Subject: Inspection drone with ball camera

Hello,

We inspect bridges, pipelines and power lines, often far from a road. We need a six-rotor drone with a stabilised ball camera underneath. We expect to take about 100 a year. It is a premium tool, so reliability and easy repair come before price.

It must carry 10 kg, counting the camera unit. Our other payloads hang on four M4 screws on a 100 mm square and take 24 V. With the camera alone we want one hour in the air, with picture and control out to 15 km. The camera must turn all round without end and look from straight down to 20 degrees above the horizon.

Two people must be able to lift it, so keep it under 25 kg ready to fly with the camera. With the rotors turning it may span 2.6 m. In the van no single piece may exceed 900 x 900 x 750 mm. Two people should rig it in 15 minutes with one hand tool, and it must be impossible to rig a rotor that turns the wrong way. A battery change should take two minutes.

It works in rain and dust and lands on gravel, grass and ice. A landing at 0.8 m/s with full load must not bend anything. The crew must be able to cut power to all the rotors, but one broken control wire must never do so in flight.

A general metal and plastics workshop will build it. They lay up no composites, and at this volume there is money for only a few simple moulds.

Regards,
Head of field operations

---

**What has to be lifted, and for how long**

I budget 18.5 kg for the aircraft with batteries and 2.2 kg for the camera and its box. That is 20.7 kg ready to fly, and 28.5 kg with the full 10 kg payload. Each rotor then carries 28.5 × 9.81 / 6 = 47 N in hover. I want twice that at full throttle for gusts, so about 93 N.

The span limit and the hour pull against each other. A 748 mm propeller 789 mm from the centre gives a span of 2 × (789 + 373) = 2.32 m, with 41 mm between neighbouring tips. At 20.7 kg the ideal power is about 190 W a rotor. With half the battery's power lost in blades, motor and controller, six need 2.3 kW, and I budget 2.4 kW. A 600 mm propeller would fold away more easily but needs a quarter more power, which costs 12 minutes of the hour.

Four packs of 22.2 V and 27 Ah, two in series and two in parallel, hold 44.4 V × 54 Ah = 2.4 kWh. All four in parallel would save the series adapters, but the 210 A of full throttle would become 420 A through the tray's connector and the main switch.

**Motors**

I drive the propellers directly. The motor is wound for 100 rpm/V, so 3,800 rpm takes 38 of the 44.4 V. One amp gives 9.55 / 100 = 0.096 N m, and the peak of 3.3 N m takes 35 A from a 60 A controller. Full-load hover needs about 3.3 × 47 / 93 = 1.7 N m. A 12 mm stator is rated at just that, with under 1 kg to spare, and aluminium may take the loaded drone to 32.5 kg. That is 53 N a rotor and 1.9 N m. So the stator is 15 mm long, for 1.7 × 15 / 12 = 2.1 N m; on six motors the extra length weighs about 0.4 kg.

The stator and magnet ring are bought. Base and bell are turned 6061. The steel shaft runs in two 6900 bearings, and its head lies on the bell's boss, so thrust does not rely on the press fit. The controller sits in a milled pod under the motor.

**Getting 2.3 m into a van**

Hinged arms keep their wiring connected, but they fail on size. Folded down at 355 mm from the centre, with rotors standing 124 mm off the arm's axis, opposite arms measure 960 mm across. I make the arms pull out instead. The body with its legs is then 782 x 708 x 656 mm and an arm is 540 mm long. The blades fold on their pivots.

Each arm ends in a turned 7075 spigot, 39.94 mm in a 40 mm socket. An M48 x 1.5 collar draws its flange onto the socket's rim in eight turns, and one M4 screw locks the collar. Power, throttle and antenna contacts mate inside. Two dowels clock the spigot. They stand 120 degrees apart for one direction of rotation and 160 for the other, so the wrong hand stops on the rim.

At full thrust the joint takes 93 N × 447 mm = 42 N m. The arm is 6061 tube, 40 x 1, with an S-bend that lifts the rotor 44 mm. Further in, a 36 x 1 root tube sees 59 N m at the outer bulkhead, about 63 MPa. A dowel hole there, on the tension side, would raise that locally to some 200 MPa, against a yield of about 276. So only the inner bulkhead has a dowel, and glue holds the tube in both. This is the place I want fatigue-tested.

**A frame inside a thin skin**

A load-bearing shell would be lightest as a laminate, which this shop cannot make. So two 7075 plates, 1.52 mm thick and 46.5 mm apart, are tied by twelve bored bulkheads, ribs and webs. The skin is formed ASA, 1.0 to 1.3 mm, and takes no load from arms, legs or payload. It also lets the radio antennas sit inside the belly. The compass stands on a printed mast under the dome, about 120 mm above the battery leads.

Under the frame hangs a folded 5052 cradle. A tray with all four packs slides into it through a front door and meets a blind-mate connector. Two pins hold the tray's rear and two thumb screws its front. The tray's half of the connector is live, so its sockets are recessed; the pins are on the dead half. Payload posts pass through the skin and bear on two 7075 bars under the cradle, so no payload hangs on the skin.

**Legs**

Two T-legs with a 740 mm track leave the middle free for the payload. The struts are 7075 tube, 30 x 1, splayed 22 degrees. On ice nothing holds the feet together: each g puts 140 N × 182 mm = 25 N m into a strut at its socket, or 40 MPa. The frame's ring is the weaker link, at an estimated 81 MPa for each g against a yield of 503. That is why its tongues have 14 mm blends.

**The ball**

Pan, roll and tilt share one cartridge: a turned housing, a hollow shaft, a frameless motor and two 6803 bearings. Each motor gives 0.1 N m rated and 0.28 peak. A half-kilogram camera body 1 mm out of balance asks for only 0.005 N m, so balance matters more than torque. The ball hangs 15 mm ahead of the pan axis to offset the roll joint, and a steel weight answers the tilt motor.

A level roll axis would need a long arm down behind the ball. I slant it 45 degrees, and a short bent plate, 6.35 mm thick, reaches it. A slip ring lets pan turn without end. The covers, yoke and camera shell are printed PA12.

**Stopping**

A switch that needs a steady signal would drop the aircraft when a wire breaks. The main switch therefore latches, and opens only on both contacts of a button or on a coded radio message. The receiver sends that message on two leads, which run apart under the floor. With a single lead, a break would leave only the button, under turning rotors.

**What the volume pays for**

At 1,200 blades a year, two blade moulds earn their cost. Pod covers and the foam skid sleeves are moulded too. The skins need only simple forming tools. Most of the rest is laser-cut, folded, turned, milled or printed. The blades are PA66 nylon with 50% glass, thicker than carbon ones, with metal bushes at the pivots. In PA6 with 30% glass I estimate flutter at about 4,450 rpm when the nylon is moist, only 17% above full speed. The PA66 takes up less water and keeps about 12 GPa when moist, against 6, which moves the estimate to 4,450 × √2 = 6,300 rpm. It adds 10 g a blade, or 0.1 kg in all. The first blades go to a spin test. The controllers are set to a cap at 3,800 rpm, which a full battery can exceed.

**Assembly and service**

The frame is built first, then root tubes, leg mounts and cradle. The two skins are bonded round it, and legs, lid, box and gimbal follow. Arms are built aside. In the field an arm, the tray, the payload and the dome each come off alone. The bonded skins do not, so work on the avionics goes through the dome's opening, 254 mm across.

**Check against the brief**

- Payload of 10 kg on four M4, 100 mm square, with 24 V: to be tested. The screws and the supply are there. In aluminium the drone without payload may reach 22 + 0.5 = 22.5 kg, with the 0.5 for the 15 mm stators and the blades' extra glass. Hover at 32.5 kg then needs 3.3 × 53 / 93 = 1.9 N m, within the 2.1 rated. At the speed cap, 93 N is then only 1.75 times hover, not the twice I want for gusts, so full load in wind needs a flight test.
- Under 25 kg: to be tested. I budget 20.7 kg, but aluminium may take the real figure to 22 + 2.2 + 0.5 = 24.7 kg. That leaves only 0.3 kg, on a guess, so the first drone must be weighed. Stators of 12 mm would save 0.4 kg, but the payload would have to fall to about 29 - 22 = 7 kg to keep hover within their rating.
- One hour: missed in practice. 2.4 kWh at 2.4 kW is one hour to empty; with a fifth in reserve it is 48 minutes, and less if the mass grows. At 25 kg an hour with reserve needs 4.0 kWh, or 16 kg of packs, so I ask the buyer: would 36 to 48 minutes do?
- 15 km: to be tested. The video radio is rated for it; the control receiver has no stated range, so one rated for 15 km must be specified before release.
- Camera range: met, endless pan and 90 degrees down to 30 up, where 20 is asked. The fixed legs stand in the picture to the sides, and the rotors from about 27 degrees up.
- Span: met, 2.32 m of the 2.6 allowed. Largest piece: met, 782 x 708 x 656 mm against 900 x 900 x 750.
- Wrong rotor direction: met. The dowels do not stop an antenna arm from changing places with a plain one of the same hand, so the antenna mounts are painted yellow, like the leg sockets that they belong over.
- Rigging in 15 minutes and battery change in two: to be tested. One hex key locks the collars; the tray and its door have four thumb screws.
- Rain and dust: to be tested. The belly is slotted for air and drains through its lid. Spray and dust can pass the slots and the floor's windows to the open power hub, so its board needs a protective coating.
- Landing at 0.8 m/s: to be tested; I estimate 1 m/s before anything yields at 28.5 kg. At 32.5 kg each g loads the frame 14% more, which leaves about 0.9 m/s.
- Gravel, grass and ice: to be tested. The lens hood clears flat ground by 178 - 80 = 98 mm, so taller stones or stubble can hit it.
- Power cut, and no cut from one broken wire: met by the latching switch. If one of the receiver's two stop leads breaks, the other can still cut the power. The receiver's 5 V comes over a single lead, though. If that breaks, the drone flies home, but only the button can still cut the power, and the crew must keep away from it until the rotors stand still. A second 5 V lead must cure that.
- Workshop: the shop has no composite to lay up. There are four moulds, two for blades and one each for pod covers and skid sleeves, besides the skins' forming tools; quotes must show whether the money covers them.
- Price: not costed.

**Open points**

- Not yet in the model, and needed before release: a second 5 V lead to the control receiver, straight from one of the two 5 V regulators, a control receiver rated for 15 km, and the power hub's coating.
- With the buyer: flying time.

design.py (build123d, millimetres) builds the pieces and their assembly, and ends with product, the parts list, where each made piece names the folder of its shop programs. Its other words: bodies: what moves as one, the first standing still; joins: how the copies of a body hold; joints: a tree, each at 0 in the pose drawn; after: joints that move first; holds_by: the pair that keeps a setting, or hand, or load; cables: drawn only; order: each copy with the way it comes from, and how far; show: about six seconds of the product at work; comes_out: pulls right out; carries: the load of its use; yearly: how many are made in a year; spec: the ratings, loads, sizes and flows of such a product; drives: what moves each axis; tools: tool points with their payload; balances: it walks, flies, swims or balances. Part 1 of 5:

FILE: design.py
"""Industrial hexacopter with a three-axis ball gimbal. The front is -x; the connector bay is at +x."""

import functools
import math

from build123d import *


# ---------------------------------------------------------------- layout
ARM_ANGLES = (30, 90, 150, 210, 270, 330)
GAP_ANGLES = (0, 60, 120, 180, 240, 300)  # between the arms
SPINS = (-1, 1, -1, 1, -1, 1)  # 1: anticlockwise from above
PROP_ANGLES = (74, 90, 90, 90, 90, 90)  # blades against their arms
ANTENNA_ARMS = (1, 4)  # the two arms over the legs
HUB_Z = 540  # the six root axes meet here
DIHEDRAL = 5
TAP_DRILL = {2.5: 2.05, 3: 2.5, 4: 3.3}
CLEAR = {2.5: 2.9, 3: 3.4, 4: 4.5}
PITCH = {2.5: 0.45, 3: 0.5, 4: 0.7}
SCREW_PILOT = 2.3  # for 2.9 thread-forming screws
SINK_D = 9.2  # for ISO 10642 M4
RIVET_NUT_HOLE = 5  # for M3 rivet nuts

PARTING_Z, GLUE_LINE = 566, 0.2
TOP_Z = 656
SAUCER_R = 205
CROWN_R = 320
CHIN_R, CHIN_ANGLE, CHIN_RUN = 50, 80, 70
STUB_FROM, STUB_END, STUB_TIP = 150, 303.7, 308  # the skin runs on to the tip and is trimmed at the end
STUB_ROOT_R, STUB_R, STUB_DEEP = 25, 21, 33
BLEND_R = 60
UPPER_WALL, LOWER_WALL, DOME_WALL, LID_WALL = 1.3, 1.3, 1, 1.2
SEAM_LAP, SEAM_T, SEAM_GAP = (5, 4), 1.5, 0.7  # the strips that back the seam: lap on the lower and the upper skin, thickness, glue at the parting
SEAM_FLAT, SEAM_SWEEP = 3, 60  # between a strip's curves; how far it follows a stub's blend
DOME_R, HATCH_R = 148, 127
DOME_SCREW_ANGLE = 25.7  # from the apex
LEDGE_GAP, LEDGE_EDGE = 0.8, 6  # room for the rivet nuts' heads
LID_Z, LID_TOP, BELLY_Z = 385.3, 408.3, 407
BELLY_L, BELLY_W, BELLY_R = 350, 250, 25  # at the lid's underside
BELLY_DRAFT, BELLY_EDGE, BELLY_BLEND, LID_EDGE = 3, 6, 8, 4
LID_DRAINS, LID_DRAIN_D = [(x, y) for x in (-160, 160) for y in (-110, 110)], 6  # rain from the slots leaves at the lid's lowest corner
SLOT_W, SLOT_Z = 4.8, 442
SIDE_SLOTS, SIDE_PITCH, SIDE_SLOT_L, SIDE_SLANT = 20, 14, 35, 20
END_SLOTS, END_PITCH, END_SLOT_L = 14, 13.5, 36
BAY_X, BAY_W, BAY_R, BAY_WALL = 115, 152, 5, 2
BAY_SCREWS = [(BAY_X - 8, y) for y in (-60, 60)]
BAY_Z, BUTTON_Y, PORT_Y, PANEL_DEPTH = 397, 40, 10, 18
DOOR_W, DOOR_Z, DOOR_TOP, DOOR_R = 200, 413.3, 519.5, 4  # about 3 clear of the loaded tray all round
DOOR_T, DOOR_LAP, DOOR_TOP_LAP = 1.6, 3, 1.5
DOOR_SCREW_Y, DOOR_SCREW_Z = 85, 526
DOOR_RIBS, DOOR_RIB_H = (468, 492), 4
LEG_OPENING_W, LEG_OPENING_FROM, LEG_OPENING_TO = 62, 144, 209
BELLY_CABLE, BOX_CABLE, CABLE_HOLE = (150, -98), (68, -30), 18
BELLY_WINDOWS, NUT_HOLE = [(-117, 0, 90, 224), (0, 0, 56, 224), (91, 0, 38, 224)], 12  # under the lid: x, y, length, width
GROMMET, POD_GROMMET, GROMMET_ROOM = (16, 12, 1.5, 19), (12, 7, 1.5, 16), 21  # hole, bore, panel, flange; the box clears the lid's grommet

PLATE_T = 1.52
FLOOR_Z, FRAME_H = 529, 46.5
UNDER_FLOOR, RING_Z = FLOOR_Z - PLATE_T, FLOOR_Z + FRAME_H
FRAME_R, FRAME_TIP = 174, 32
BULKHEAD_AT = (112, 168)
BULKHEAD_T, BULKHEAD_W, BULKHEAD_SCREW, BULKHEAD_THREAD = 6.35, 56, 24, 8
BULKHEAD_WAIST, BULKHEAD_NOTCH, BULKHEAD_BORE = 43, 21, 36.2
BORE_SHIFT = (BULKHEAD_AT[1] - BULKHEAD_AT[0]) / 2 * math.tan(math.radians(DIHEDRAL))
RIB_AT, RIB_W, RIB_TAB, RIB_TAB_AT = 154, 72, 10, 26
RING_INSIDE, RING_BLEND = 132, 14  # the ring's tongues blend widely into it, for the legs pinch it in a landing
SCALLOP_AT, SCALLOP_R = 158, 170  # the floor's edge outside each rib
WEB_TAB, WEB_PITCH, WEB_HOLE = 8, 15, 24  # shear webs beside the two root tubes over the legs
ROOT_PIN_L, ROOT_PIN_HOLE = 10, 3.1  # a dowel through the inner bulkhead clocks and holds the root tube
HUB_D, HUB_T, HUB_LIFT = 116, 2, 8 - PLATE_T  # power hub
HUB_SCREW_R, HUB_SCREW_ANGLES = 51, (60, 180, 300)
HUB_TOP = FLOOR_Z + HUB_LIFT + HUB_T
OUTLET_AT, AUX_AT = 42, 50  # radii of the XT60 sockets' backs and of the two small outlets
SIGNAL_PLUG = (34, 12.5)  # beside each arm's fuse
OUTLET_PINS = OUTLET_AT + 2
FEED_Y = (-15, -5, 5, 15)  # battery leads under the hub
FEED_HOLE = 44
XT60, AS150, XT_NOSE = (17, 16, 8.2), (20, 26, 12), 7.5  # length, width, height
XT60_PITCH, AS150_PITCH = 7.2, 14
# Avionics on the floor: angle, radius of the middle, (length, width, height)
CONTROLLER, SATELLITE, RADIO = (0, 105, (70, 44, 16)), (60, 96, (48, 40, 14)), (120, 96, (52, 44, 22))
RECEIVER, REGULATOR = (180, 90, (36, 26, 10)), (240, 96, (48, 40, 18))
SUPPLIES = [(angle, 131, (30, 20, 10)) for angle in (174, 186)]
DIPOLE, DIPOLE_X, DIPOLE_Z = (8, 40, 0.6), -100, 484  # the radio's antennas on the belly's side walls
LINK_DIPOLE, LINK_AT = (12, 110, 0.6), ((-140, 0, 0), (-95, 110, 90))  # the control receiver's crossed antennas in the belly lid: x, y, turn
WINDOW_AT, CONTROLLER_PAD = 95, 2
COMPASS, COMPASS_Z = (26, 22, 8), 640  # under the dome's apex, far from the battery leads
MAST_T, MAST_LEG, MAST_FOOT, MAST_TOP_D = 2, 4, 7, 30

# ---------------------------------------------------------------- battery bay
PACK, PACK_PLAY = (65, 190, 90), (2, 1)
PACK_X = [PACK[0] * (1.5 - k) for k in range(4)]
PACK_END = 2 * PACK[0]
SHEET_T, SHEET_BEND = 1.21, 1.5  # cradle and tray
BAR_T, BAR_W, BAR_END_W, BAR_STUD_Y = 4.76, 15, 11, 88  # two bars under the cradle take the payload to its walls
CRADLE_Z, CRADLE_IN = BELLY_Z + LOWER_WALL + BAR_T, 99
CRADLE_FRONT, CRADLE_REAR, CRADLE_BAND, CRADLE_LIP = -169, 131, 20, 10
HANGER_X, HANGER_W, HANGER_FOOT, HANGER_BAR, FOOT_Y, FOOT_SCREW_Y = 65, 40, 120, 14, 117, 109.5
BACK_X, BACK_LOW_W, BACK_TOP_W, BACK_FLANGE = 165, 90, 144, 16  # the cradle's back wall braces it sideways
CRADLE_WINDOWS = [(-106, 0, 88, 152), (0, 0, 76, 152), (86, 0, 48, 152), (139, 0, 34, 54)]  # x, y, length, width
BACK_WINDOW = (48, 30)  # behind the main switch
KEEPER_X, KEEPER_Y, KEEPER_H, KEEPER_HOLE = 140, 78, 20, 6.6  # two wings of the cradle hold the tray's rear by its guide pins
GUIDE_D, GUIDE_L, GUIDE_TIP, GUIDE_AF, GUIDE_HEX, GUIDE_THREAD = 6, 20, (2, 5), 8, 4, (9, 11)
GLIDE_Y, GLIDE_W, GLIDE_T, GLIDE_RAMP = 88, 12, 3, 9
TRAY_Z = CRADLE_Z + SHEET_T + GLIDE_T
TRAY_IN, TRAY_END = PACK[1] / 2 + PACK_PLAY[1], PACK_END + PACK_PLAY[0]
TRAY_FRONT, TRAY_SIDE, TRAY_LEAD, TRAY_EAR_GAP = -168, 18, (12, 8), 106
WING, WING_Y, WING_RISE = (10, 40), 82, 45  # the side walls turn in at both ends: from and to which height, how far, and the run of their rise
WING_STUD_Y, WING_PITCH, WING_HOLE = 88, 16, 3.8
WING_MIDDLE = sum(WING) / 2
END_W, END_FLANGE, TRAY_FRONT_H = 188, 10, 32  # front and back are bolted to the wings
TRAY_BACK_W, TRAY_BACK_LOW, TRAY_BACK_H = 116, 1, 60
HANDLE, HANDLE_PITCH, HANDLE_T = (14, 98, 34), 120, 7  # width, length and height of its bow
TRAY_WINDOWS = [(x, 0, PACK[0] - 16, 156) for x in PACK_X]
TRAY_SCREWS = [(-155, y) for y in (-GLIDE_Y, GLIDE_Y)]
MAT_T, PACK_PAD, END_PAD = 1, (240, 1.5, 12), (PACK_PLAY[0] + SHEET_T, 100, 25)  # foam on the tray's four walls grips the packs
PACK_Z = TRAY_Z + SHEET_T + MAT_T
PACK_TOP = PACK_Z + PACK[2]
STRAP_Y, STRAP_W, STRAP_T, STRAP_SLOT = 70, 20, 1.2, 3
GUARD_T, GUARD_BEND, GUARD_H = 0.5, 1, 6.2  # covers the packs' leads and keeps them flat
GUARD_L, GUARD_W = 2 * PACK_END - 0.4, 2 * (STRAP_Y - GUARD_T - GUARD_BEND) - STRAP_W + 0.4  # the straps shut it in at its ends and sides
GUARD_TAB, GUARD_SKIRT = 26, 2.5  # four tabs lie under the straps
ADAPTER, ADAPTER_Y, ADAPTER_Z = (14, 56, 20), 29, 458
DRAWER, DRAWER_Z, DRAWER_EAR, EAR_PLATE = (14, 50, 26), 435, 31, 3  # the blind-mate connector
CRIMP_D, CRIMP_L, CRIMP_PITCH = 7, 20, 17  # the receptacle's insulated barrels for 8 AWG, two on each side
MAIN_SWITCH, SWITCH_Z, SWITCH_EAR, SWITCH_INLETS = (12, 64, 44), 484, 38, (8.5, 16)  # its battery leads enter above the ears

# ---------------------------------------------------------------- arm joint; stations along the root axis
ROOT_D, ROOT_WALL, ROOT_FROM, ROOT_RIVET_AT = 36, 1, 104, 287
BARREL_FROM, BARREL_TO, SOCKET_TAIL, SOCKET_FLOOR = 307, 355, 32, 310
THREAD_D, THREAD_P, THREAD_L = 48, 1.5, 12  # M48 x 1.5
SOCKET_BORE, BARREL_D, SOCKET_WAY = 40, 43.4, 31.4
KEY_D, KEY_AT, KEY_SLOT, KEY_DEPTH = 3, 335, 3.2, 23  # the keys enter 21.5 before home, the thread 12, the contacts 10
KEY_ANGLES = {-1: (0, 120), 1: (0, 160)}  # from the top, by the rotor's hand: an arm of the other hand stops on the socket's rim
NOSE_L, FLANGE_D, FLANGE_T, SPIGOT_TAIL, SPIGOT_BORE = 42, 45.6, 5, 60, 35.8
GROOVE_AT, GROOVE_W, GROOVE_D = 315.5, 2, 42.4  # in the socket, beyond the key slots, for a greased O-ring 39.5 x 1.5
NOSE_LEAD, NOSE_LEAD_ANGLE = 1.5, 20  # enters the O-ring
COLLAR_D, COLLAR_L, COLLAR_LIP, COLLAR_RELIEF = 55, 56, 3, 53
LOCK_AT, LOCK_L, LOCK_RING, LOCK_BORE = 50, 5, 46, 46.4  # a brass-tipped screw locks the collar on the spigot's flange
SEAL_D, SEAL_BORE, SEAL_T = 53, 40.4, 6  # stretched over the stub's end
ARM_FROM = BARREL_TO + FLANGE_T
PLUG_AT, PLUG_L, PIN_L, RECEPTACLE_TAIL = 338, 14, 10, 12
WEEP_AT, WEEP_D = 368, 2.5  # drains the arm at its lowest point

ARM_D, ARM_WALL = 40, 1
BEND_AT, BEND_R, BEND_ANGLE, ARM_RISE = 448, 200, 18, 44
RAMP = (ARM_RISE - 2 * BEND_R * (1 - math.cos(math.radians(BEND_ANGLE)))) / math.sin(math.radians(BEND_ANGLE))
KNEES = [BEND_AT + BEND_R * math.tan(math.radians(BEND_ANGLE / 2)) + rise / math.tan(math.radians(BEND_ANGLE)) for rise in (0, ARM_RISE)]  # where the straights meet
RIVET_AT, RIVET_HOLE, RIVET_GRIP = 412, 3.3, 2.6
ANTENNA_AT, ANTENNA_OFF, ANTENNA_D, ANTENNA_L = 454, 37, 33, 50
SLEEVE_FROM, SLEEVE_TO, SLEEVE_WALL = 426, 484, 2
CUP_D, CUP_LOW, CUP_TOP = 35, -28, 11
COAX_AT, SLEEVE_SCREW_AT = 446, 477
BUSH_HOLE, BUSH_BORE, BUSH_L = 3.5, 2.5, 5  # where a thin lead passes through metal

# ---------------------------------------------------------------- pod; z from its underside, x from the rotor axis
ROTOR_AT = 802
POD_D, POD_H, POD_WALL, POD_AXIS = 100, 33, 1.2, 16
COVER_T, DISH_D, DISH_DEPTH = 1.3, 75, 2.5
DRAINS, DRAIN_D = [(-66, y) for y in (-12, 12)], 3  # at the cover's low end
DECK_T, PAD_T, PAD_W, PAD_L = 1.5, 4, 36, 76
NECK_W, NECK_END, NECK_BLEND, NECK_POCKET, POCKET_R = 43, -72, 10, -70, 5
MOUTH_TIP, MOUTH_BACK, MOUTH_FLOOR, MOUTH_WAY = -128, -116, -74, 22
MOUTH_BORE = ARM_D + 0.2
POD_RIVET = -96
COVER_SCREW_R, COVER_SCREW_ANGLES, COVER_THREAD, LUG_R = 46, (0, 130, 230), (7.5, 9.5), 3.2
ESC, ESC_SCREW_Y = (36, 56, 14), 33
PHASE_X, PHASE_HOLE, DECK_HOLE = 33, POD_GROMMET[0], 16
ARM_TO = ROTOR_AT + MOUTH_FLOOR

# ---------------------------------------------------------------- motor; z from the pod's deck
BELL_D, BELL_FROM, BELL_TOP, BELL_DECK = 94, 1, 39, 37
BELL_BOSS_D, BELL_BOSS_TOP = 32, 42
VENTS, VENT_FROM, VENT_TO, SPOKE_W, VENT_R = 6, 20, 41.5, 7, 3.5
MOTOR_PCD, PROP_PCD = 35, 23  # four M4 and four M3
BASE_D, BASE_T, BASE_TOP, STATOR_BORE = 43, 6.5, 35.5, 27
BASE_AF, BASE_RELIEF, BASE_SHOULDER = 33, 24, 2  # the foot is milled square, and the bore relieved between the bearings
STATOR_D, STATOR_H, STATOR_Z, TEETH, POLES = 85, 15, 13, 36, 42
COIL_FROM, COIL_OVER, TOOTH_W = 30, 3.5, 2.6
MAGNET_D, MAGNET_H, AIR_GAP = 92, 17, 0.4
SHAFT_D, SHAFT_HEAD, SHAFT_HEAD_T = 10, 14, 2
SHAFT_THREAD = (9, 12)  # tapped and drilled depth
SHAFT_SHORT, SHAFT_HOLLOW = 0.5, (6.5, 26)  # the screw clamps the inner rings, never the shaft's end; bore and its depth
MOTOR_BEARING, WAVE_WASHER = (10, 22, 6), (18, 21.6, 0.7)  # 6900; the upper one stands on a wave washer, drawn flat at its fitted height
BEARING_SPAN = BASE_TOP - 2 * MOTOR_BEARING[2]

# ---------------------------------------------------------------- propeller; z from the bell's boss
PIVOT_AT, PIVOT_D = 28, 5
PIVOT_L, PIVOT_SEAT, PIVOT_THREAD = 14, 2, 6  # the bolt's shoulder stands in a close seat of the ear
EAR_T, EAR_R, PROP_BOSS_R = 5.5, 7.5, 15.5
HUB_HOLLOW = 17  # above the shaft's head
EAR_DROP, HUB_RECESS = 2.5, 44  # the ears reach down beside the bell's boss and take the bolts' whole thread
WASHER_T, SPRING_GAP, ROOT_T, EYE_R, CLAMP_T = 0.5, 1.1, 8, 12.5, 2.28
EYE_BUSH_D, EYE_GROOVE = 14, (13, 2)  # the eye is moulded round a metal bush; its groove's diameter and width
EYE_COLLAR, GATE = (10.5, 1.5), (3.5, 4)  # the collar round the bush, and how far it leans to the loaded side; the gate's width and height
DISC_SPRING = (10, 5.2, 0.4, 0.7)  # DIN 2093 B: outside, bore, thickness, free height
PROP_HUB_H = EAR_T + WASHER_T + ROOT_T + SPRING_GAP
BLADE_EDGE = 0.8  # land at both edges
FOIL = ((0.002, 0), (0.03, 0.5), (0.1, 0.88), (0.22, 1), (0.48, 0.64), (0.76, 0.2), (0.998, 0))  # share of the chord, share of the thickness; the mass lies forward, against flutter
SHANK = ((0.002, 0), (0.04, 0.6), (0.16, 0.94), (0.4, 1), (0.76, 0.97), (0.95, 0.64), (0.998, 0))  # the full section that the foil grows from
BLADE = [  # radius, leading edge, chord, height of the leading edge, pitch angle, thickness, share of the shank's section
    (28, EYE_R - 0.1, 2 * EYE_R - 0.2, 0.5, 0, 5.6, 1),  # the shank flares to the eye's width and leaves it without a notch
    (42, 10, 20, 0.5, 0, 5.6, 1),
    (56, 13, 26, 2, 6, 5.5, 0.7),
    (72, 18, 42, 6, 15, 5.4, 0.2),
    (90, 19, 61, 7, 20, 5.3, 0),
    (106, 19, 72, 7, 21, 5.3, 0),
    (124, 18.8, 68, 6.5, 19, 5.3, 0),
    (165, 18, 58, 5, 15, 5.3, 0),
    (240, 16.5, 46, 3.5, 10.5, 4.8, 0),
    (310, 15, 35, 2.5, 8, 3.4, 0),
    (374, 14, 25, 2, 6.5, 1.8, 0),
]

# ---------------------------------------------------------------- legs; z along the strut from the skid's axis
TRACK, SKID_Z, SPLAY = 740, 15, 22
SKID_D, SKID_L, STRUT_D, TUBE_WALL = 20, 700, 30, 1
GRIP_D, GRIP_L, GRIP_RIBS, GRIP_OVER = 30, 176, 10, 4
TEE_D, TEE_LOW, TEE_TOP, STRUT_FROM = 38, -18, 52, 13
TEE_SOLE, TEE_PAD = 12, (16, 2)  # the foot is cut level this far under the skid's axis, and has a rubber pad
LEG_SOCKET_D, LEG_SOCKET_FROM, STRUT_TO = 38, 487, 527
CROSS_AT, CROSS_SEAT, CROSS_BORE = (38, 500, 514), 16, 9  # one screw in the tee, two in the socket
STRUT_SEAT, SKID_BORE, TUBE_HOLE, SET_SCREW_L, SPACER_H = 30.15, 20.2, 4.1, 25, 5
LEG_PLATE_T, LEG_PLATE_W, LEG_PLATE_FROM, LEG_PLATE_TO = 7.94, 58, 106, 205
LEG_TOP_Z = UNDER_FLOOR - LEG_PLATE_T
LEG_L = (LEG_TOP_Z - SKID_Z) / math.cos(math.radians(SPLAY))
LEG_Y = TRACK / 2 - LEG_L * math.sin(math.radians(SPLAY))
LEG_SCREWS, LEG_THREAD = [(x, y) for x in (-8.5, 8.5) for y in (-10, 10)], (9.4, 11.6)

# ---------------------------------------------------------------- payload box
PAYLOAD_SCREWS = [(x, y) for x in (-50, 50) for y in (-50, 50)]  # four M4 on a 100 square
LID_SCREWS, LID_SCREW_ROOM = [(x, 0) for x in (-50, 50)], 14  # two more posts keep the lid on without a payload
POSTS = PAYLOAD_SCREWS + LID_SCREWS
BAR_STUDS = [(x, y) for x, _ in LID_SCREWS for y in (-BAR_STUD_Y, BAR_STUD_Y)]
POST_AF, POST_L, POST_NECK, POST_HOLE = 12, BELLY_Z + LOWER_WALL - LID_Z, 9, 9.5  # its necks pass through belly and lid and bear on metal
PILLAR_AF, PILLAR_L, PILLAR_STUD = 8, 92, 18
PILLAR_THREAD = (10.5, 13)
BOX_W, BOX_T, BOX_BEND, BOX_CORNER, BOX_FLOOR_T = 176, 0.76, 1, 0.3, 0.91
BOX_FLOOR_Z = LID_Z - BOX_T - PILLAR_L - BOX_FLOOR_T
JACK_X, JACK_Z, JACK_HOLE, BOX_PORT_X, BOX_PORT_Z, BOX_PORT = -51, 355, 8.2, 11, 377, (13, 5)
COMPUTER, GIMBAL_DRIVER, GIMBAL_DRIVER_Y = (70, 100, 22), (50, 50, 12), 50
PAN_HOLE, DAMPER_R, DAMPER_D, DAMPER_H = 64, 45, 14, 20

# ---------------------------------------------------------------- gimbal; from the ball's centre
BALL_X, BALL_Z, BALL_R, SKIN, DRUM_SKIN = -15, 178, 75, 2, 1.2  # the ball hangs ahead of the pan axis and balances the roll joint behind it
ROLL_SLANT, LOOK_DOWN = 45, 50
PAN_AT, ROLL_AT, TILT_AT = 101, 81, 27.5  # the three output flanges
DISC_Z, DISC_STEP, DISC_TOP, DISC_D, DISC_RIM_D = 90, 105, 111, 100, 112
DRUM_HALF, CHEEK_FROM, BRIDGE_W, BRIDGE_TO = 45.5, 46.5, 44, 58
BRIDGE_R, BRIDGE_RISE = 74, 11  # the bridge's back, and its centre from the ball's: it is deepest at the roll flange
CHEEK_RIB, CHEEK_RIB_AT = 2, 15  # two ribs tie the bridge to the boss in each cheek
CAP_SPLIT, HOOD_D, HOOD_TO, WINDOW_D, WINDOW_T = 42, 48, 76, 42, 2
CAP_SCREWS = [(x, y) for x in (-50, 50) for y in (-20, 20)]
CAMERA, CAMERA_BACK, SENSOR = (60, 50, 86), -50, (20, 20, 4)
PAN_ARM_T, PAN_ARM_BEND, LOOM_SLOT, SEAT_PLAY = 6.35, 9.5, 6.5, 0.1
PAN_COVER_SCREWS, ROLL_CAP_SCREWS = ([(0, -y), (0, y)] for y in (17, 19))
PAN_WINDOW_FROM, SADDLE_W = 41, 22
COUNTERWEIGHT_T, COUNTERWEIGHT_R, COUNTERWEIGHT_ARC, COUNTERWEIGHT_Z = 7.94, (24.5, 44.5), 106, 21.5  # in the idler's cheek, against the tilt motor; z as in the joint
TRIM, TILT_TRIM = (19, 11.5, 3), [(0, -17), (0, 17)]  # such weights go on the camera, in the cheeks and in the pan cover until each axis stays where it is put
# One joint cartridge serves every gimbal axis; z from the output flange's face
JOINT_D, JOINT_FLANGE_D, JOINT_FLANGE_T, JOINT_PCD, JOINT_PILOT = 47, 61, 3, 54, 20
JOINT_SHAFT_D, JOINT_WAY, JOINT_ROTOR_Z = 17, 12.6, 6.5
JOINT_FROM, JOINT_LIP, JOINT_BACK, JOINT_BOSS_D = 4, 21.5, 26.5, 30
JOINT_BEARING, JOINT_BEARING_Z, JOINT_NUT_T = (17, 26, 5), 22.5, 4  # 6803
PRELOAD_SHIM = 0.05  # between the outer rings, so that the nut preloads the pair
JOINT_BOSS_TOP = JOINT_BEARING_Z + 2 * JOINT_BEARING[2]
JOINT_CAP_PCD, JOINT_LEAD_R, JOINT_CAP_TOP, JOINT_CABLE_Z, CAP_SEAT = 35, 17, 45.5, 41, 7.5
STOP_PIN_R, STOP_GROOVE_R, STOP_GROOVE_W, STOP_DEPTH, STOP_ANGLE = 20.7, 20.9, 3.2, 2.4, 45  # only the roll joint takes the pin
TORQUE_OD, TORQUE_STACK, TORQUE_LEN, TORQUE_GAP_D, TORQUE_RIM = 40, 8, 15.2, 25.5, 1.5  # frameless motor 40 x 8
TORQUE_Z = JOINT_ROTOR_Z + 2
SLIP_D, SLIP_LOW, SLIP_FROM, SLIP_TOP = 12.5, 28, 39, 56

# ---------------------------------------------------------------- turned outlines: (diameter, z) or (diameter, z, chamfer); a negative chamfer is a radius
BARREL_L = BARREL_TO - BARREL_FROM
BOND_PLAY = 0.3  # in the raw bore of a tube
SOCKET_OUT = [(ROOT_D - 2 * ROOT_WALL - BOND_PLAY, -SOCKET_TAIL, 0.4), (ROOT_D - 2 * ROOT_WALL - BOND_PLAY, 0), (THREAD_D, 0, 1), (THREAD_D, THREAD_L, 1),
              (BARREL_D, THREAD_L), (BARREL_D, BARREL_L, 0.3)]
GROOVE = (GROOVE_AT - BARREL_FROM, GROOVE_AT - BARREL_FROM + GROOVE_W)
SOCKET_IN = [(SOCKET_BORE, BARREL_L, 0.6), (SOCKET_BORE, SOCKET_FLOOR - BARREL_FROM), (SOCKET_WAY, SOCKET_FLOOR - BARREL_FROM, 0.3), (SOCKET_WAY, -SOCKET_TAIL, 0.3)]
NOSE_D, TAIL_D = SOCKET_BORE - 0.06, ARM_D - 2 * ARM_WALL - BOND_PLAY
SPIGOT_OUT = [(NOSE_D - 2 * NOSE_LEAD * math.tan(math.radians(NOSE_LEAD_ANGLE)), -NOSE_L), (NOSE_D, NOSE_LEAD - NOSE_L), (NOSE_D, 0), (FLANGE_D, 0, 0.3), (FLANGE_D, FLANGE_T, 0.3),
              (TAIL_D, FLANGE_T), (TAIL_D, FLANGE_T + SPIGOT_TAIL, 0.4)]
SPIGOT_IN = [(SPIGOT_BORE, FLANGE_T + SPIGOT_TAIL, 0.3), (SPIGOT_BORE, -NOSE_L, 0.3)]
COLLAR_OUT = [(COLLAR_D, 0, -2), (COLLAR_D, COLLAR_L, -3)]
COLLAR_IN = [(ARM_D + 0.8, COLLAR_L, 0.4), (ARM_D + 0.8, COLLAR_L - COLLAR_LIP), (LOCK_BORE, COLLAR_L - COLLAR_LIP), (LOCK_BORE, LOCK_RING), (COLLAR_RELIEF, LOCK_RING),
             (COLLAR_RELIEF, THREAD_L), (THREAD_D, THREAD_L), (THREAD_D, 0)]
BASE_OUT = [(BASE_D, 0, 0.3), (BASE_D, BASE_T, 0.3), (STATOR_BORE + 3, BASE_T), (STATOR_BORE + 3, STATOR_Z), (STATOR_BORE - 0.04, STATOR_Z), (STATOR_BORE - 0.04, BASE_TOP, 0.5)]
MOTOR_SEAT, JOINT_SEAT = MOTOR_BEARING[1] - 0.01, JOINT_BEARING[1] - 0.01  # M7
SLIP_SEAT, SLIP_FLOOR = MOTOR_BEARING[1] + 0.03, BASE_TOP - MOTOR_BEARING[2] - WAVE_WASHER[2]  # a slip fit; retaining compound cures while the wave washer holds the preload
BASE_IN = [(SLIP_SEAT, BASE_TOP, 0.3), (SLIP_SEAT, SLIP_FLOOR), (20, SLIP_FLOOR), (20, MOTOR_BEARING[2]), (MOTOR_SEAT, MOTOR_BEARING[2]), (MOTOR_SEAT, 0, 0.3)]
RELIEF = (MOTOR_BEARING[2] + BASE_SHOULDER, SLIP_FLOOR - BASE_SHOULDER)
DISTANCE_OUT = [(12.6, 0), (12.6, BEARING_SPAN, 0.2)]
DISTANCE_IN = [(SHAFT_D + 0.2, BEARING_SPAN, 0.4), (SHAFT_D + 0.2, 0)]
EYE_BUSH_OUT = [(EYE_BUSH_D, 0), (EYE_BUSH_D, (ROOT_T - EYE_GROOVE[1]) / 2), (EYE_GROOVE[0], (ROOT_T - EYE_GROOVE[1]) / 2), (EYE_GROOVE[0], (ROOT_T + EYE_GROOVE[1]) / 2),
                (EYE_BUSH_D, (ROOT_T + EYE_GROOVE[1]) / 2), (EYE_BUSH_D, ROOT_T)]
EYE_BUSH_IN = [(PIVOT_D + 0.1, ROOT_T), (PIVOT_D + 0.1, 0)]
MAGNET_Z = STATOR_Z - (MAGNET_H - STATOR_H) / 2
BELL_OUT = [(BELL_D, BELL_FROM), (BELL_D, BELL_TOP, -2), (BELL_BOSS_D, BELL_TOP), (BELL_BOSS_D, BELL_BOSS_TOP, 0.3)]
BELL_IN = [(SHAFT_D - 0.03, BELL_BOSS_TOP, 0.4), (SHAFT_D - 0.03, BELL_DECK), (MAGNET_D - 1.2, BELL_DECK, -0.4), (MAGNET_D - 1.2, MAGNET_Z + MAGNET_H),
           (MAGNET_D + 0.06, MAGNET_Z + MAGNET_H), (MAGNET_D + 0.06, BELL_FROM, 0.3)]
SHAFT_OUT = [(SHAFT_D, SHAFT_SHORT, 0.4), (SHAFT_D, BELL_BOSS_TOP), (SHAFT_HEAD - 0.04, BELL_BOSS_TOP), (SHAFT_HEAD - 0.04, BELL_BOSS_TOP + SHAFT_HEAD_T, 0.4)]
TEE_OUT = [(TEE_D, TEE_LOW, 9), (TEE_D, TEE_TOP, 1)]
TEE_IN = [(STRUT_SEAT, TEE_TOP, 0.6), (STRUT_SEAT, STRUT_FROM), (0, STRUT_FROM)]
LEG_SOCKET_L = LEG_L - LEG_SOCKET_FROM + 9  # before its top is cut to the splay
LEG_SOCKET_OUT = [(LEG_SOCKET_D, 0, 1), (LEG_SOCKET_D, LEG_SOCKET_L)]
LEG_SOCKET_IN = [(14, LEG_SOCKET_L), (14, STRUT_TO - LEG_SOCKET_FROM), (STRUT_SEAT, STRUT_TO - LEG_SOCKET_FROM), (STRUT_SEAT, 0, 0.6)]
HOUSING_OUT = [(JOINT_D, JOINT_FROM, 0.4), (JOINT_D, JOINT_BACK, 0.4), (JOINT_BOSS_D, JOINT_BACK), (JOINT_BOSS_D, JOINT_BOSS_TOP, 0.5)]
HOUSING_IN = [(JOINT_SEAT, JOINT_BOSS_TOP, 0.3), (JOINT_SEAT, JOINT_BEARING_Z), (24, JOINT_BEARING_Z), (24, JOINT_LIP), (TORQUE_OD - 2, JOINT_LIP),
              (TORQUE_OD - 2, TORQUE_Z + TORQUE_STACK), (TORQUE_OD + 0.06, TORQUE_Z + TORQUE_STACK), (TORQUE_OD + 0.06, JOINT_FROM, 0.5)]
JOINT_SHAFT_TOP = JOINT_BOSS_TOP + JOINT_NUT_T - 0.3
JOINT_SHAFT_OUT = [(JOINT_PILOT, -1.5, 0.4), (JOINT_PILOT, 0), (JOINT_FLANGE_D, 0, 0.3), (JOINT_FLANGE_D, JOINT_FLANGE_T, 0.3), (20, JOINT_FLANGE_T), (20, JOINT_ROTOR_Z),
                   (JOINT_SHAFT_D, JOINT_ROTOR_Z), (JOINT_SHAFT_D, JOINT_SHAFT_TOP, 0.7)]
JOINT_SHAFT_IN = [(JOINT_WAY, JOINT_SHAFT_TOP, 0.3), (JOINT_WAY, -1.5, 0.5)]
SPACER_L = JOINT_BEARING_Z - JOINT_ROTOR_Z - TORQUE_STACK - 4
SPACER_OUT = [(19.8, 0), (19.8, SPACER_L, 0.2)]
SPACER_IN = [(JOINT_SHAFT_D + 0.1, SPACER_L, 0.2), (JOINT_SHAFT_D + 0.1, 0)]
NUT_AF = 20
NUT_OUT = [(19.8, 0), (19.8, 0.5), (23.2, 0.5), (23.2, JOINT_NUT_T, 0.8)]
NUT_IN = [(JOINT_SHAFT_D, JOINT_NUT_T), (JOINT_SHAFT_D, 0)]
GUIDE_OUT = [(GUIDE_D, GUIDE_HEX), (GUIDE_D, GUIDE_L - GUIDE_TIP[1]), (GUIDE_TIP[0], GUIDE_L)]

BASE = (Align.CENTER, Align.CENTER, Align.MIN)
HANG = (Align.CENTER, Align.CENTER, Align.MAX)


def polar(radius, angle):
    return radius * math.cos(math.radians(angle)), radius * math.sin(math.radians(angle))


def square(pcd):
    """Four places on a pitch circle, on its diagonals."""
    return [polar(pcd / 2, a) for a in (45, 135, 225, 315)]


def turned(outside, inside=None):
    """The half section of a turned piece, with its chamfers and radii."""
    points = [*outside, *(inside or [(0, outside[-1][1])])]
    if not inside or inside[-1][0] == 0:
        points.append((0, outside[0][1]))
    with BuildSketch(Plane.XZ) as half:
        Polygon(*[(p[0] / 2, p[1]) for p in points], align=None)
        for d, z, size in (p for p in points if len(p) == 3):
            corner = half.vertices().sort_by_distance((d / 2, z, 0))[0]
            chamfer(corner, size) if size > 0 else fillet(corner, -size)
    return half.sketch


def blind_thread(d, thread, drilled):
    """The room of a tapped blind hole from z = 0 down, with its drilled run-out and the drill's point."""
    core = TAP_DRILL[d]
    with BuildPart() as room:
        revolve(turned([(d, 0), (d, -thread), (core, -thread), (core, -drilled)], [(0, -drilled - core / 2 / math.tan(math.radians(59)))]), Axis.Z)
    return room.part


# ================================================================ shells
def saucer_outline(side, wall):
    """Points on the saucer's profile from its rim inward, as (radius, distance from the parting)."""
    if side > 0:
        drop = CROWN_R - (TOP_Z - PARTING_Z)
        rim = (CROWN_R**2 - SAUCER_R**2 - drop**2) / (2 * (CROWN_R - SAUCER_R))
        turn = math.degrees(math.atan2(drop, SAUCER_R - rim))
        crown = [Vector(0, -drop) + polar(CROWN_R - wall, turn + (90 - turn) * k / 9) for k in range(1, 10)]
        return [Vector(SAUCER_R - rim, 0) + polar(rim - wall, turn * k / 3) for k in range(4)] + crown
    chin = [Vector(SAUCER_R - CHIN_R, 0) + polar(CHIN_R - wall, CHIN_ANGLE * k / 5) for k in range(6)]
    return chin + [chin[-1] + polar(CHIN_RUN * k / 4, CHIN_ANGLE + 90) for k in range(1, 5)]


@functools.cache
def saucer(side, wall=0.0):
    """The upper (1) or lower (-1) skin with its six blended stubs, mirrored about the parting; with wall, the room inside it."""
    half = saucer_outline(side, wall)
    with BuildPart() as stub:
        for x, wide, high in ((STUB_FROM, STUB_ROOT_R, STUB_ROOT_R if side > 0 else STUB_DEEP), (STUB_TIP, STUB_R, STUB_R)):
            with BuildSketch(Plane((x, 0, PARTING_Z), x_dir=(0, 0, -side), z_dir=(1, 0, 0))):
                Ellipse(high - wall, wide - wall)
        loft(ruled=True)
    with BuildPart() as body:
        with BuildSketch(Plane.XZ):
            with BuildLine():
                skin = Spline([(p.X, PARTING_Z - p.Y) for p in half[:0:-1]] + [(p.X, PARTING_Z + p.Y) for p in half], tangents=[(1, 0), (-1, 0)] if side > 0 else None)
                Polyline(skin @ 1, *([(0, (skin @ 1).Y), (0, (skin @ 0).Y)] if side < 0 else []), skin @ 0)
            make_face()
        revolve(axis=Axis.Z)
        with PolarLocations(0, len(ARM_ANGLES), ARM_ANGLES[0]):
            add(stub.part)
        roots = [e for e in body.edges() if e.is_closed and STUB_FROM < math.hypot(e.center().X, e.center().Y) < SAUCER_R + 10 and abs(e.center().Y) > STUB_R]
        fillet(roots, BLEND_R + wall)
    return body.part


def half_space(side):
    """All that lies on one side of the parting, out to the stubs' ends."""
    with BuildPart() as space:
        with BuildSketch(Plane.XY.offset(PARTING_Z + side * GLUE_LINE / 2)):
            RegularPolygon(STUB_END, len(ARM_ANGLES), major_radius=False)
        extrude(amount=side * 200)
    return space.part


def on_crown(depth, angle):
    """(radius, z) of the point that lies this deep under the crown, at an angle from the apex."""
    z, r = polar(CROWN_R - depth, angle)
    return r, TOP_Z - CROWN_R + z


def ledge_cutter(wall):
    """What the dome's seat takes out of the crown; with wall, out of the room under it."""
    depth = DOME_WALL + LEDGE_GAP + wall
    foot = math.degrees(math.asin((DOME_R + 1 + wall * 0.35) / (CROWN_R - DOME_WALL - LEDGE_GAP)))
    with BuildPart() as cutter:
        with BuildSketch(Plane.XZ):
            with BuildLine():
                ThreePointArc(on_crown(depth, 0), on_crown(depth, foot / 2), on_crown(depth, foot))
                Polyline(on_crown(depth, foot), on_crown(wall - 6, foot + 1.6), (0, TOP_Z + 30), on_crown(depth, 0))
            make_face()
        revolve(axis=Axis.Z)
    return cutter.part


def crown_places(depth):
    """The dome's six screws, square to the crown."""
    return [Pos(0, 0, TOP_Z - CROWN_R) * Rot(0, 0, a) * Rot(0, DOME_SCREW_ANGLE, 0) * Pos(0, 0, CROWN_R - depth) for a in GAP_ANGLES]


@functools.cache
def upper_room():
    with BuildPart() as room:
        add(saucer(1, UPPER_WALL))
        add(ledge_cutter(UPPER_WALL), mode=Mode.SUBTRACT)
        fillet(room.edges(Select.NEW), LEDGE_EDGE - UPPER_WALL)
    return room.part


def make_upper_shell():
    with BuildPart() as shell:
        add(saucer(1))
        add(half_space(1), mode=Mode.INTERSECT)
        add(ledge_cutter(0), mode=Mode.SUBTRACT)
        fillet(shell.edges(Select.NEW), LEDGE_EDGE)
        Cylinder(HATCH_R, 2 * TOP_Z, align=BASE, mode=Mode.SUBTRACT)
        add(upper_room(), mode=Mode.SUBTRACT)
        with Locations(*crown_places(DOME_WALL + LEDGE_GAP)):
            Cylinder(RIVET_NUT_HOLE / 2, 10, mode=Mode.SUBTRACT)
    return shell.part


BLEND_ANGLE = math.degrees(math.asin((BLEND_R + (STUB_ROOT_R + STUB_R) / 2 - 0.5) / (SAUCER_R + BLEND_R)))  # of a blend's centre, from its stub
SEAM_R, SEAM_BLEND_R = SAUCER_R - LOWER_WALL - SEAM_GAP - SEAM_T / 2, BLEND_R + LOWER_WALL + SEAM_GAP + SEAM_T / 2
SEAM_ANGLE = ARM_ANGLES[0] - BLEND_ANGLE - math.degrees(SEAM_FLAT / (SAUCER_R + BLEND_R))


def make_seam_strip():
    """Backs the seam from one stub to the next and locates the upper shell on the lower; z = 0 is the parting."""
    with BuildPart() as strip:
        with BuildSketch(Plane.XY.offset(-SEAM_LAP[0])):
            with BuildLine():
                rim = CenterArc((0, 0), SEAM_R, -SEAM_ANGLE, 2 * SEAM_ANGLE)
                for end, side in ((0, -1), (1, 1)):
                    flat = Line(rim @ end, rim @ end + (rim % end) * side * SEAM_FLAT)
                    JernArc(flat @ 1, flat % 1, SEAM_BLEND_R, -side * SEAM_SWEEP)
            trace(line_width=SEAM_T)
        extrude(amount=sum(SEAM_LAP), dir=(0, 0, 1))
    return strip.part


def make_dome():
    with BuildPart() as dome:
        with BuildSketch(Plane.XZ):
            with Locations((0, TOP_Z - CROWN_R)):
                Circle(CROWN_R)
                Circle(CROWN_R - DOME_WALL, mode=Mode.SUBTRACT)
            with Locations((0, PARTING_Z)):
                Rectangle(DOME_R, TOP_Z, align=(Align.MIN, Align.MIN), mode=Mode.INTERSECT)
        revolve(axis=Axis.Z)
        with Locations(*crown_places(0)):
            Cylinder(CLEAR[3] / 2, 10, mode=Mode.SUBTRACT)
    return dome.part


def belly_grown(z):
    """How far the belly's drafted wall stands out at this height."""
    return (z - LID_Z) * math.tan(math.radians(BELLY_DRAFT))


def tub(low, high, wall=0.0, edge=BELLY_EDGE):
    """The belly's drafted body between two heights; with wall, the room inside it."""
    with BuildPart() as body:
        for z in (low + wall, high):
            grown = belly_grown(z) - wall
            with BuildSketch(Plane.XY.offset(z)):
                RectangleRounded(BELLY_L + 2 * grown, BELLY_W + 2 * grown, BELLY_R + grown)
        loft(ruled=True)
        fillet(body.edges().group_by(Axis.Z)[0], edge - wall)
    return body.part


@functools.cache
def lower_body(wall=0.0):
    with BuildPart() as body:
        add(saucer(-1, wall))
        add(tub(BELLY_Z, PARTING_Z - 4, wall))
        fillet(body.edges(Select.NEW), BELLY_BLEND + wall)
    return body.part


def side_slots():
    return [((k - (SIDE_SLOTS - 1) / 2) * SIDE_PITCH, SLOT_Z) for k in range(SIDE_SLOTS)]


def end_slots():
    return [((k - (END_SLOTS - 1) / 2) * END_PITCH, SLOT_Z) for k in range(END_SLOTS)]


def front_wall(z, out=0.0):
    """A plane on the belly's front wall at this height, facing out; its x is the product's -y."""
    return Plane((-BELLY_L / 2 - belly_grown(z), 0, z), x_dir=(0, -1, 0), z_dir=(-math.cos(math.radians(BELLY_DRAFT)), 0, -math.sin(math.radians(BELLY_DRAFT)))).offset(out)


def leg_outline(width, start, end):
    """Square toward the belly and round under the arm; along y."""
    with BuildSketch() as outline:
        with Locations((0, start)):
            Rectangle(width, end - start, align=(Align.CENTER, Align.MIN))
        fillet(outline.vertices().group_by(Axis.Y)[-1], width / 2 - 1)
        fillet(outline.vertices().group_by(Axis.Y)[0], 5)
    return outline.sketch


def windows(table):
    with BuildSketch() as cuts:
        for x, y, length, width in table:
            with Locations((x, y)):
                RectangleRounded(length, width, 8)
    return cuts.sketch


def make_lower_shell():
    with BuildPart() as shell:
        add(lower_body())
        add(half_space(-1), mode=Mode.INTERSECT)
        add(lower_body(LOWER_WALL), mode=Mode.SUBTRACT)
        with BuildSketch(Plane.XZ):
            with Locations(*side_slots()):
                SlotOverall(SIDE_SLOT_L, SLOT_W, rotation=90 - SIDE_SLANT)
        extrude(amount=BELLY_W / 2 + 10, both=True, mode=Mode.SUBTRACT)
        with BuildSketch(Plane.YZ):
            with Locations(*end_slots()):
                SlotOverall(END_SLOT_L, SLOT_W, rotation=90)
        extrude(amount=BELLY_L / 2 + 10, mode=Mode.SUBTRACT)
        with BuildSketch(Plane.YZ):  # battery door
            with Locations((0, (DOOR_Z + DOOR_TOP) / 2)):
                RectangleRounded(DOOR_W, DOOR_TOP - DOOR_Z, DOOR_R)
        extrude(amount=-BELLY_L / 2 - 10, mode=Mode.SUBTRACT)
        with Locations(front_wall(DOOR_SCREW_Z)):
            with GridLocations(2 * DOOR_SCREW_Y, 0, 2, 1):
                Cylinder(RIVET_NUT_HOLE / 2, 6, rotation=(0, 0, 60), mode=Mode.SUBTRACT)
        with BuildSketch(Plane.XY.offset(PARTING_Z - 70)):
            with PolarLocations(0, 2):
                add(leg_outline(LEG_OPENING_W, LEG_OPENING_FROM, LEG_OPENING_TO))
        extrude(amount=50, mode=Mode.SUBTRACT)
        with BuildSketch(Plane.XY.offset(BELLY_Z)):
            with Locations(*POSTS):
                Circle(POST_HOLE / 2)
            with Locations(*BAR_STUDS):
                Circle(NUT_HOLE / 2)
            with Locations(BELLY_CABLE):
                Circle(CABLE_HOLE / 2)
            add(windows(BELLY_WINDOWS))
        extrude(amount=3, both=True, mode=Mode.SUBTRACT)
    return shell.part


def bay_outline(inset=0.0):
    with BuildSketch() as outline:
        with Locations((BAY_X + inset, 0)):
            RectangleRounded(BELLY_L / 2, BAY_W - 2 * inset, BAY_R - inset, align=(Align.MIN, Align.CENTER))
    return outline.sketch


def make_belly_lid():
    with BuildPart() as lid:
        add(tub(LID_Z, LID_TOP, edge=LID_EDGE))
        add(tub(LID_Z, LID_TOP + 5, LID_WALL, edge=LID_EDGE), mode=Mode.SUBTRACT)
        with BuildSketch(Plane.XY.offset(LID_Z - 1)):
            add(bay_outline())
            with Locations(*POSTS):
                Circle(POST_HOLE / 2)
            with Locations(*BAY_SCREWS):
                Circle(CLEAR[3] / 2)
            with Locations(BOX_CABLE):
                Circle(GROMMET[0] / 2)
            with Locations(*LID_DRAINS):
                Circle(LID_DRAIN_D / 2)
        extrude(amount=LID_TOP - LID_Z + 2, mode=Mode.SUBTRACT)
    return lid.part


def make_connector_bay():
    low = LID_Z + LID_WALL
    with BuildPart() as bay:
        with BuildSketch(Plane.XY.offset(LID_Z)):
            add(bay_outline(0.3))
            add(bay_outline(0.3 + BAY_WALL), mode=Mode.SUBTRACT)
            Rectangle(BELLY_L - 2, BELLY_W, mode=Mode.INTERSECT)
        extrude(amount=BELLY_Z - LID_Z - 0.3)
        with BuildSketch(Plane.XY.offset(low)):  # screw lugs
            with Locations(*[(x + 2, y) for x, y in BAY_SCREWS]):
                RectangleRounded(14, 9, 1)
        extrude(amount=10)
        with Locations(*[(x, y, low) for x, y in BAY_SCREWS]):
            Cylinder(SCREW_PILOT / 2, 10, align=BASE, mode=Mode.SUBTRACT)
        with BuildSketch(Plane.YZ.offset(BAY_X)):  # arming button and service socket
            with Locations((BUTTON_Y, BAY_Z), (PORT_Y, BAY_Z)):
                Circle(6.15)
        extrude(amount=BAY_WALL + 1, mode=Mode.SUBTRACT)
    return bay.part

def make_battery_door():
    """Drawn on its inner face, from the line of its screws; y is up."""
    drop = lambda z: (z - DOOR_SCREW_Z) / math.cos(math.radians(BELLY_DRAFT))
    top = drop(DOOR_TOP + DOOR_TOP_LAP)
    with BuildPart() as door:
        with BuildSketch():
            with Locations((0, top)):
                RectangleRounded(DOOR_W + 2 * DOOR_LAP, top - drop(DOOR_Z - DOOR_LAP), 5, align=(Align.CENTER, Align.MAX))
            with Locations(*[(x, -4) for x in (-DOOR_SCREW_Y, DOOR_SCREW_Y)]):
                SlotOverall(21, 13, rotation=90)
        extrude(amount=DOOR_T)
        with BuildSketch(Plane.YZ):  # bevel where the wall starts to blend into the saucer
            Polygon((top - DOOR_TOP_LAP, 0), (top, 0), (top, DOOR_T / 2), align=None)
        extrude(amount=DOOR_SCREW_Y / 2, both=True, mode=Mode.SUBTRACT)
        with BuildSketch():  # raised land round the opening, and three hooks behind its sill
            with Locations((0, drop((DOOR_Z + DOOR_TOP) / 2 + 2))):
                RectangleRounded(DOOR_W - 1, DOOR_TOP - DOOR_Z - 9, DOOR_R)
                RectangleRounded(DOOR_W - 5, DOOR_TOP - DOOR_Z - 13, DOOR_R - 2, mode=Mode.SUBTRACT)
        extrude(amount=-1.5)
        with BuildSketch():
            with Locations(*[(0, drop(z)) for z in DOOR_RIBS]):
                Rectangle(DOOR_W - 3, DOOR_T)
        extrude(amount=-DOOR_RIB_H)
        with BuildSketch(Plane.YZ.offset(-15), Plane.YZ.offset(-75), Plane.YZ.offset(45)):
            sill = drop(DOOR_Z)
            Polygon((sill + 0.4, 0), (sill + 0.4, -LOWER_WALL - 0.3), (sill - 1.8, -LOWER_WALL - 0.5), (sill - 1.8, -LOWER_WALL - 2.3), (sill + 4, -LOWER_WALL - 2.3), (sill + 4, 0), align=None)
        extrude(amount=30)
        with GridLocations(2 * DOOR_SCREW_Y, 0, 2, 1):
            Cylinder(CLEAR[3] / 2, 6, mode=Mode.SUBTRACT)
        with BuildSketch():  # over the rivet nuts' heads
            with Locations(*[(x, -1.5) for x in (-DOOR_SCREW_Y, DOOR_SCREW_Y)]):
                SlotOverall(11.6, 8.6, rotation=90)
        extrude(amount=0.8, mode=Mode.SUBTRACT)
        with BuildSketch():
            with Locations(*[(y, drop(z + 2)) for y, z in end_slots()]):
                SlotOverall(END_SLOT_L, SLOT_W, rotation=90)
        extrude(amount=DOOR_T, mode=Mode.SUBTRACT)
    return door.part


# ================================================================ inner frame
def turned_point(point, angle):
    c, s = polar(1, angle)
    return point[0] * c - point[1] * s, point[0] * s + point[1] * c


FRAME_CORNERS = [turned_point((FRAME_R, y), a) for a in ARM_ANGLES for y in (-FRAME_TIP, FRAME_TIP)]
FRAME_SCREWS = [turned_point((r, y), a) for a in ARM_ANGLES for r in BULKHEAD_AT for y in (-BULKHEAD_SCREW, BULKHEAD_SCREW)]
HUB_SCREWS = [polar(HUB_SCREW_R, a) for a in HUB_SCREW_ANGLES]
FLOOR_CABLE = polar(WINDOW_AT, GAP_ANGLES[-1])
FOOT_SCREWS = [(x, y) for x in (-HANGER_X, HANGER_X) for y in (-FOOT_SCREW_Y, FOOT_SCREW_Y)]
BACK_SCREWS = [(x, y) for x, y in FRAME_SCREWS if x > BACK_X - BACK_FLANGE]  # two of the floor's screws hold the cradle's back wall too
WEBS = [(x, side * sum(BULKHEAD_AT) / 2) for side in (1, -1) for x in (-BULKHEAD_SCREW, BULKHEAD_SCREW)]


def frame_plate():
    """Outline, bulkhead screws and the slots for ribs and webs that floor and ring share."""
    with BuildSketch() as plate:
        Polygon(*FRAME_CORNERS, align=None)
        fillet(plate.vertices(), 5)
        with Locations(*FRAME_SCREWS):
            Circle(CLEAR[3] / 2, mode=Mode.SUBTRACT)
        with PolarLocations(RIB_AT, len(GAP_ANGLES)):
            with GridLocations(0, 2 * RIB_TAB_AT, 1, 2):
                Rectangle(PLATE_T + 0.3, RIB_TAB + 0.3, mode=Mode.SUBTRACT)
        with Locations(*WEBS):
            with GridLocations(0, WEB_PITCH, 1, 3):
                Rectangle(PLATE_T + 0.3, WEB_TAB + 0.2, mode=Mode.SUBTRACT)
    return plate.sketch


def make_floor():
    with BuildPart() as floor:
        with BuildSketch():
            add(frame_plate())
            with PolarLocations(SCALLOP_AT + SCALLOP_R, len(GAP_ANGLES)):
                Circle(SCALLOP_R, mode=Mode.SUBTRACT)
            with PolarLocations(sum(BULKHEAD_AT) / 2, len(ARM_ANGLES), ARM_ANGLES[0]):
                RectangleRounded(42, 38, 6, mode=Mode.SUBTRACT)
            with PolarLocations(82, len(ARM_ANGLES), ARM_ANGLES[0]):
                RectangleRounded(40, 26, 6, mode=Mode.SUBTRACT)
            with PolarLocations(41, len(ARM_ANGLES), ARM_ANGLES[0]):
                Circle(11, mode=Mode.SUBTRACT)
            with Locations(*[Rot(0, 0, a) * Pos(WINDOW_AT, 0) for a in GAP_ANGLES[:-1]]):
                RectangleRounded(26, 22, 5, mode=Mode.SUBTRACT)
            with Locations(FLOOR_CABLE):
                Circle(GROMMET[0] / 2, mode=Mode.SUBTRACT)
            Circle(FEED_HOLE / 2, mode=Mode.SUBTRACT)
            with Locations(*HUB_SCREWS):
                Circle(2.1, mode=Mode.SUBTRACT)  # for M3 clinch standoffs
            with Locations(*FOOT_SCREWS):
                Circle(CLEAR[4] / 2, mode=Mode.SUBTRACT)
        extrude(amount=PLATE_T)
    return floor.part


def make_ring():
    with BuildPart() as ring:
        with BuildSketch(mode=Mode.PRIVATE) as opening:
            RegularPolygon(RING_INSIDE, len(GAP_ANGLES), major_radius=False, rotation=30)
            with PolarLocations(BULKHEAD_AT[0] - 6, len(ARM_ANGLES), ARM_ANGLES[0]):
                Rectangle(FRAME_R, BULKHEAD_W + 4, align=(Align.MIN, Align.CENTER), mode=Mode.SUBTRACT)
            fillet([v for v in opening.vertices() if math.hypot(v.X, v.Y) < RING_INSIDE], 4)
            fillet([v for v in opening.vertices() if math.hypot(v.X, v.Y) > RING_INSIDE], RING_BLEND)
        with BuildSketch():
            add(frame_plate())
            add(opening.sketch, mode=Mode.SUBTRACT)
            with PolarLocations(sum(BULKHEAD_AT) / 2 - 4, len(ARM_ANGLES), ARM_ANGLES[0]):
                RectangleRounded(36, 36, 6, mode=Mode.SUBTRACT)
            with Locations(*FOOT_SCREWS):  # way for the cradle's screws and their driver
                Circle(4.5, mode=Mode.SUBTRACT)
            with PolarLocations(BULKHEAD_AT[0], len(ARM_ANGLES), ARM_ANGLES[0]):  # ways for the root pins
                Circle(CLEAR[3] / 2, mode=Mode.SUBTRACT)
        extrude(amount=PLATE_T)
    return ring.part


def make_power_hub():
    with BuildPart() as board:
        with BuildSketch():
            Circle(HUB_D / 2)
            with Locations(*HUB_SCREWS):
                Circle(1.6, mode=Mode.SUBTRACT)
            with Locations(*[(0, y) for y in FEED_Y]):  # battery leads
                Circle(2.2, mode=Mode.SUBTRACT)
            with Locations(*[turned_point((OUTLET_PINS, side * XT60_PITCH / 2), a) for a in ARM_ANGLES for side in (1, -1)]):  # XT60 pins
                Circle(1.35, mode=Mode.SUBTRACT)
        extrude(amount=HUB_T)
    return board.part


def make_compass_mast():
    """A tripod under the power hub's screws, from the board's top."""
    high = COMPASS_Z - HUB_TOP
    with BuildPart() as leg:
        for radius, z in ((HUB_SCREW_R - MAST_FOOT, MAST_T), (MAST_LEG, high - MAST_T)):
            with BuildSketch(Plane.XY.offset(z)):
                with Locations((radius, 0)):
                    Rectangle(MAST_LEG, MAST_LEG)
        loft(ruled=True)
        with BuildSketch():
            with Locations((HUB_SCREW_R - MAST_FOOT / 2, 0)):
                SlotCenterToCenter(MAST_FOOT, MAST_FOOT)
            with Locations((HUB_SCREW_R, 0)):
                Circle(CLEAR[3] / 2, mode=Mode.SUBTRACT)
        extrude(amount=MAST_T)
    with BuildPart() as mast:
        with Locations((0, 0, high)):
            Cylinder(MAST_TOP_D / 2, MAST_T, align=HANG)
        with PolarLocations(0, len(HUB_SCREW_ANGLES), HUB_SCREW_ANGLES[0]):
            add(leg.part)
    return mast.part


def make_rib():
    with BuildPart() as rib:
        with BuildSketch():
            Rectangle(RIB_W, FRAME_H - 0.1)
            with GridLocations(2 * RIB_TAB_AT, 0, 2, 1):
                Rectangle(RIB_TAB, FRAME_H + 2 * PLATE_T - 0.2)
            with GridLocations(RIB_W / 2 - 3, 0, 2, 1):
                RectangleRounded(RIB_W / 2 - 9, FRAME_H - 12, 4, mode=Mode.SUBTRACT)
        extrude(amount=PLATE_T)
    return rib.part


def make_web():
    with BuildPart() as web:
        with BuildSketch():
            Rectangle(BULKHEAD_AT[1] - BULKHEAD_AT[0] - BULKHEAD_T - 0.3, FRAME_H - 0.1)
            with GridLocations(WEB_PITCH, 0, 3, 1):
                Rectangle(WEB_TAB, FRAME_H + 2 * PLATE_T - 0.2)
            Circle(WEB_HOLE / 2, mode=Mode.SUBTRACT)
        extrude(amount=PLATE_T)
    return web.part


def bulkhead_outline():
    with BuildSketch() as outline:
        Rectangle(BULKHEAD_W, FRAME_H)
        with GridLocations(BULKHEAD_WAIST + 20, 0, 2, 1):
            RectangleRounded(20, BULKHEAD_NOTCH, 4, mode=Mode.SUBTRACT)
    return outline.sketch


def make_bulkhead():
    """The outer one stands as drawn, the inner one upside down; z runs along the arm."""
    with BuildPart() as bulkhead:
        extrude(bulkhead_outline(), BULKHEAD_T / 2, both=True)
        with Locations(Pos(0, BORE_SHIFT) * Rot(-DIHEDRAL, 0, 0)):
            Cylinder(BULKHEAD_BORE / 2, 4 * BULKHEAD_T, mode=Mode.SUBTRACT)
        for side in (1, -1):
            with Locations(Plane((0, side * FRAME_H / 2, 0), x_dir=(1, 0, 0), z_dir=(0, side, 0))):
                with GridLocations(2 * BULKHEAD_SCREW, 0, 2, 1):
                    add(blind_thread(3, BULKHEAD_THREAD + 0.5, BULKHEAD_THREAD + 2.5), mode=Mode.SUBTRACT)
        Cylinder(KEY_D / 2, FRAME_H, rotation=(90, 0, 0), align=BASE, mode=Mode.SUBTRACT)  # for the root pin; stays empty in the outer one
    return bulkhead.part


ROOT_PINS = [Pos(BULKHEAD_AT[0], 0, RING_Z) * Rot(180, 0, 0)]  # on a spoke; z points into the tube. None at the outer bulkhead, where the tube bends most
ROOT_PIN_HOLES = [(Pos(0, 0, HUB_Z) * Rot(0, -DIHEDRAL, 0) * Pos(ROOT_FROM, 0, 0) * Rot(0, 90, 0)).inverse() * pin for pin in ROOT_PINS]
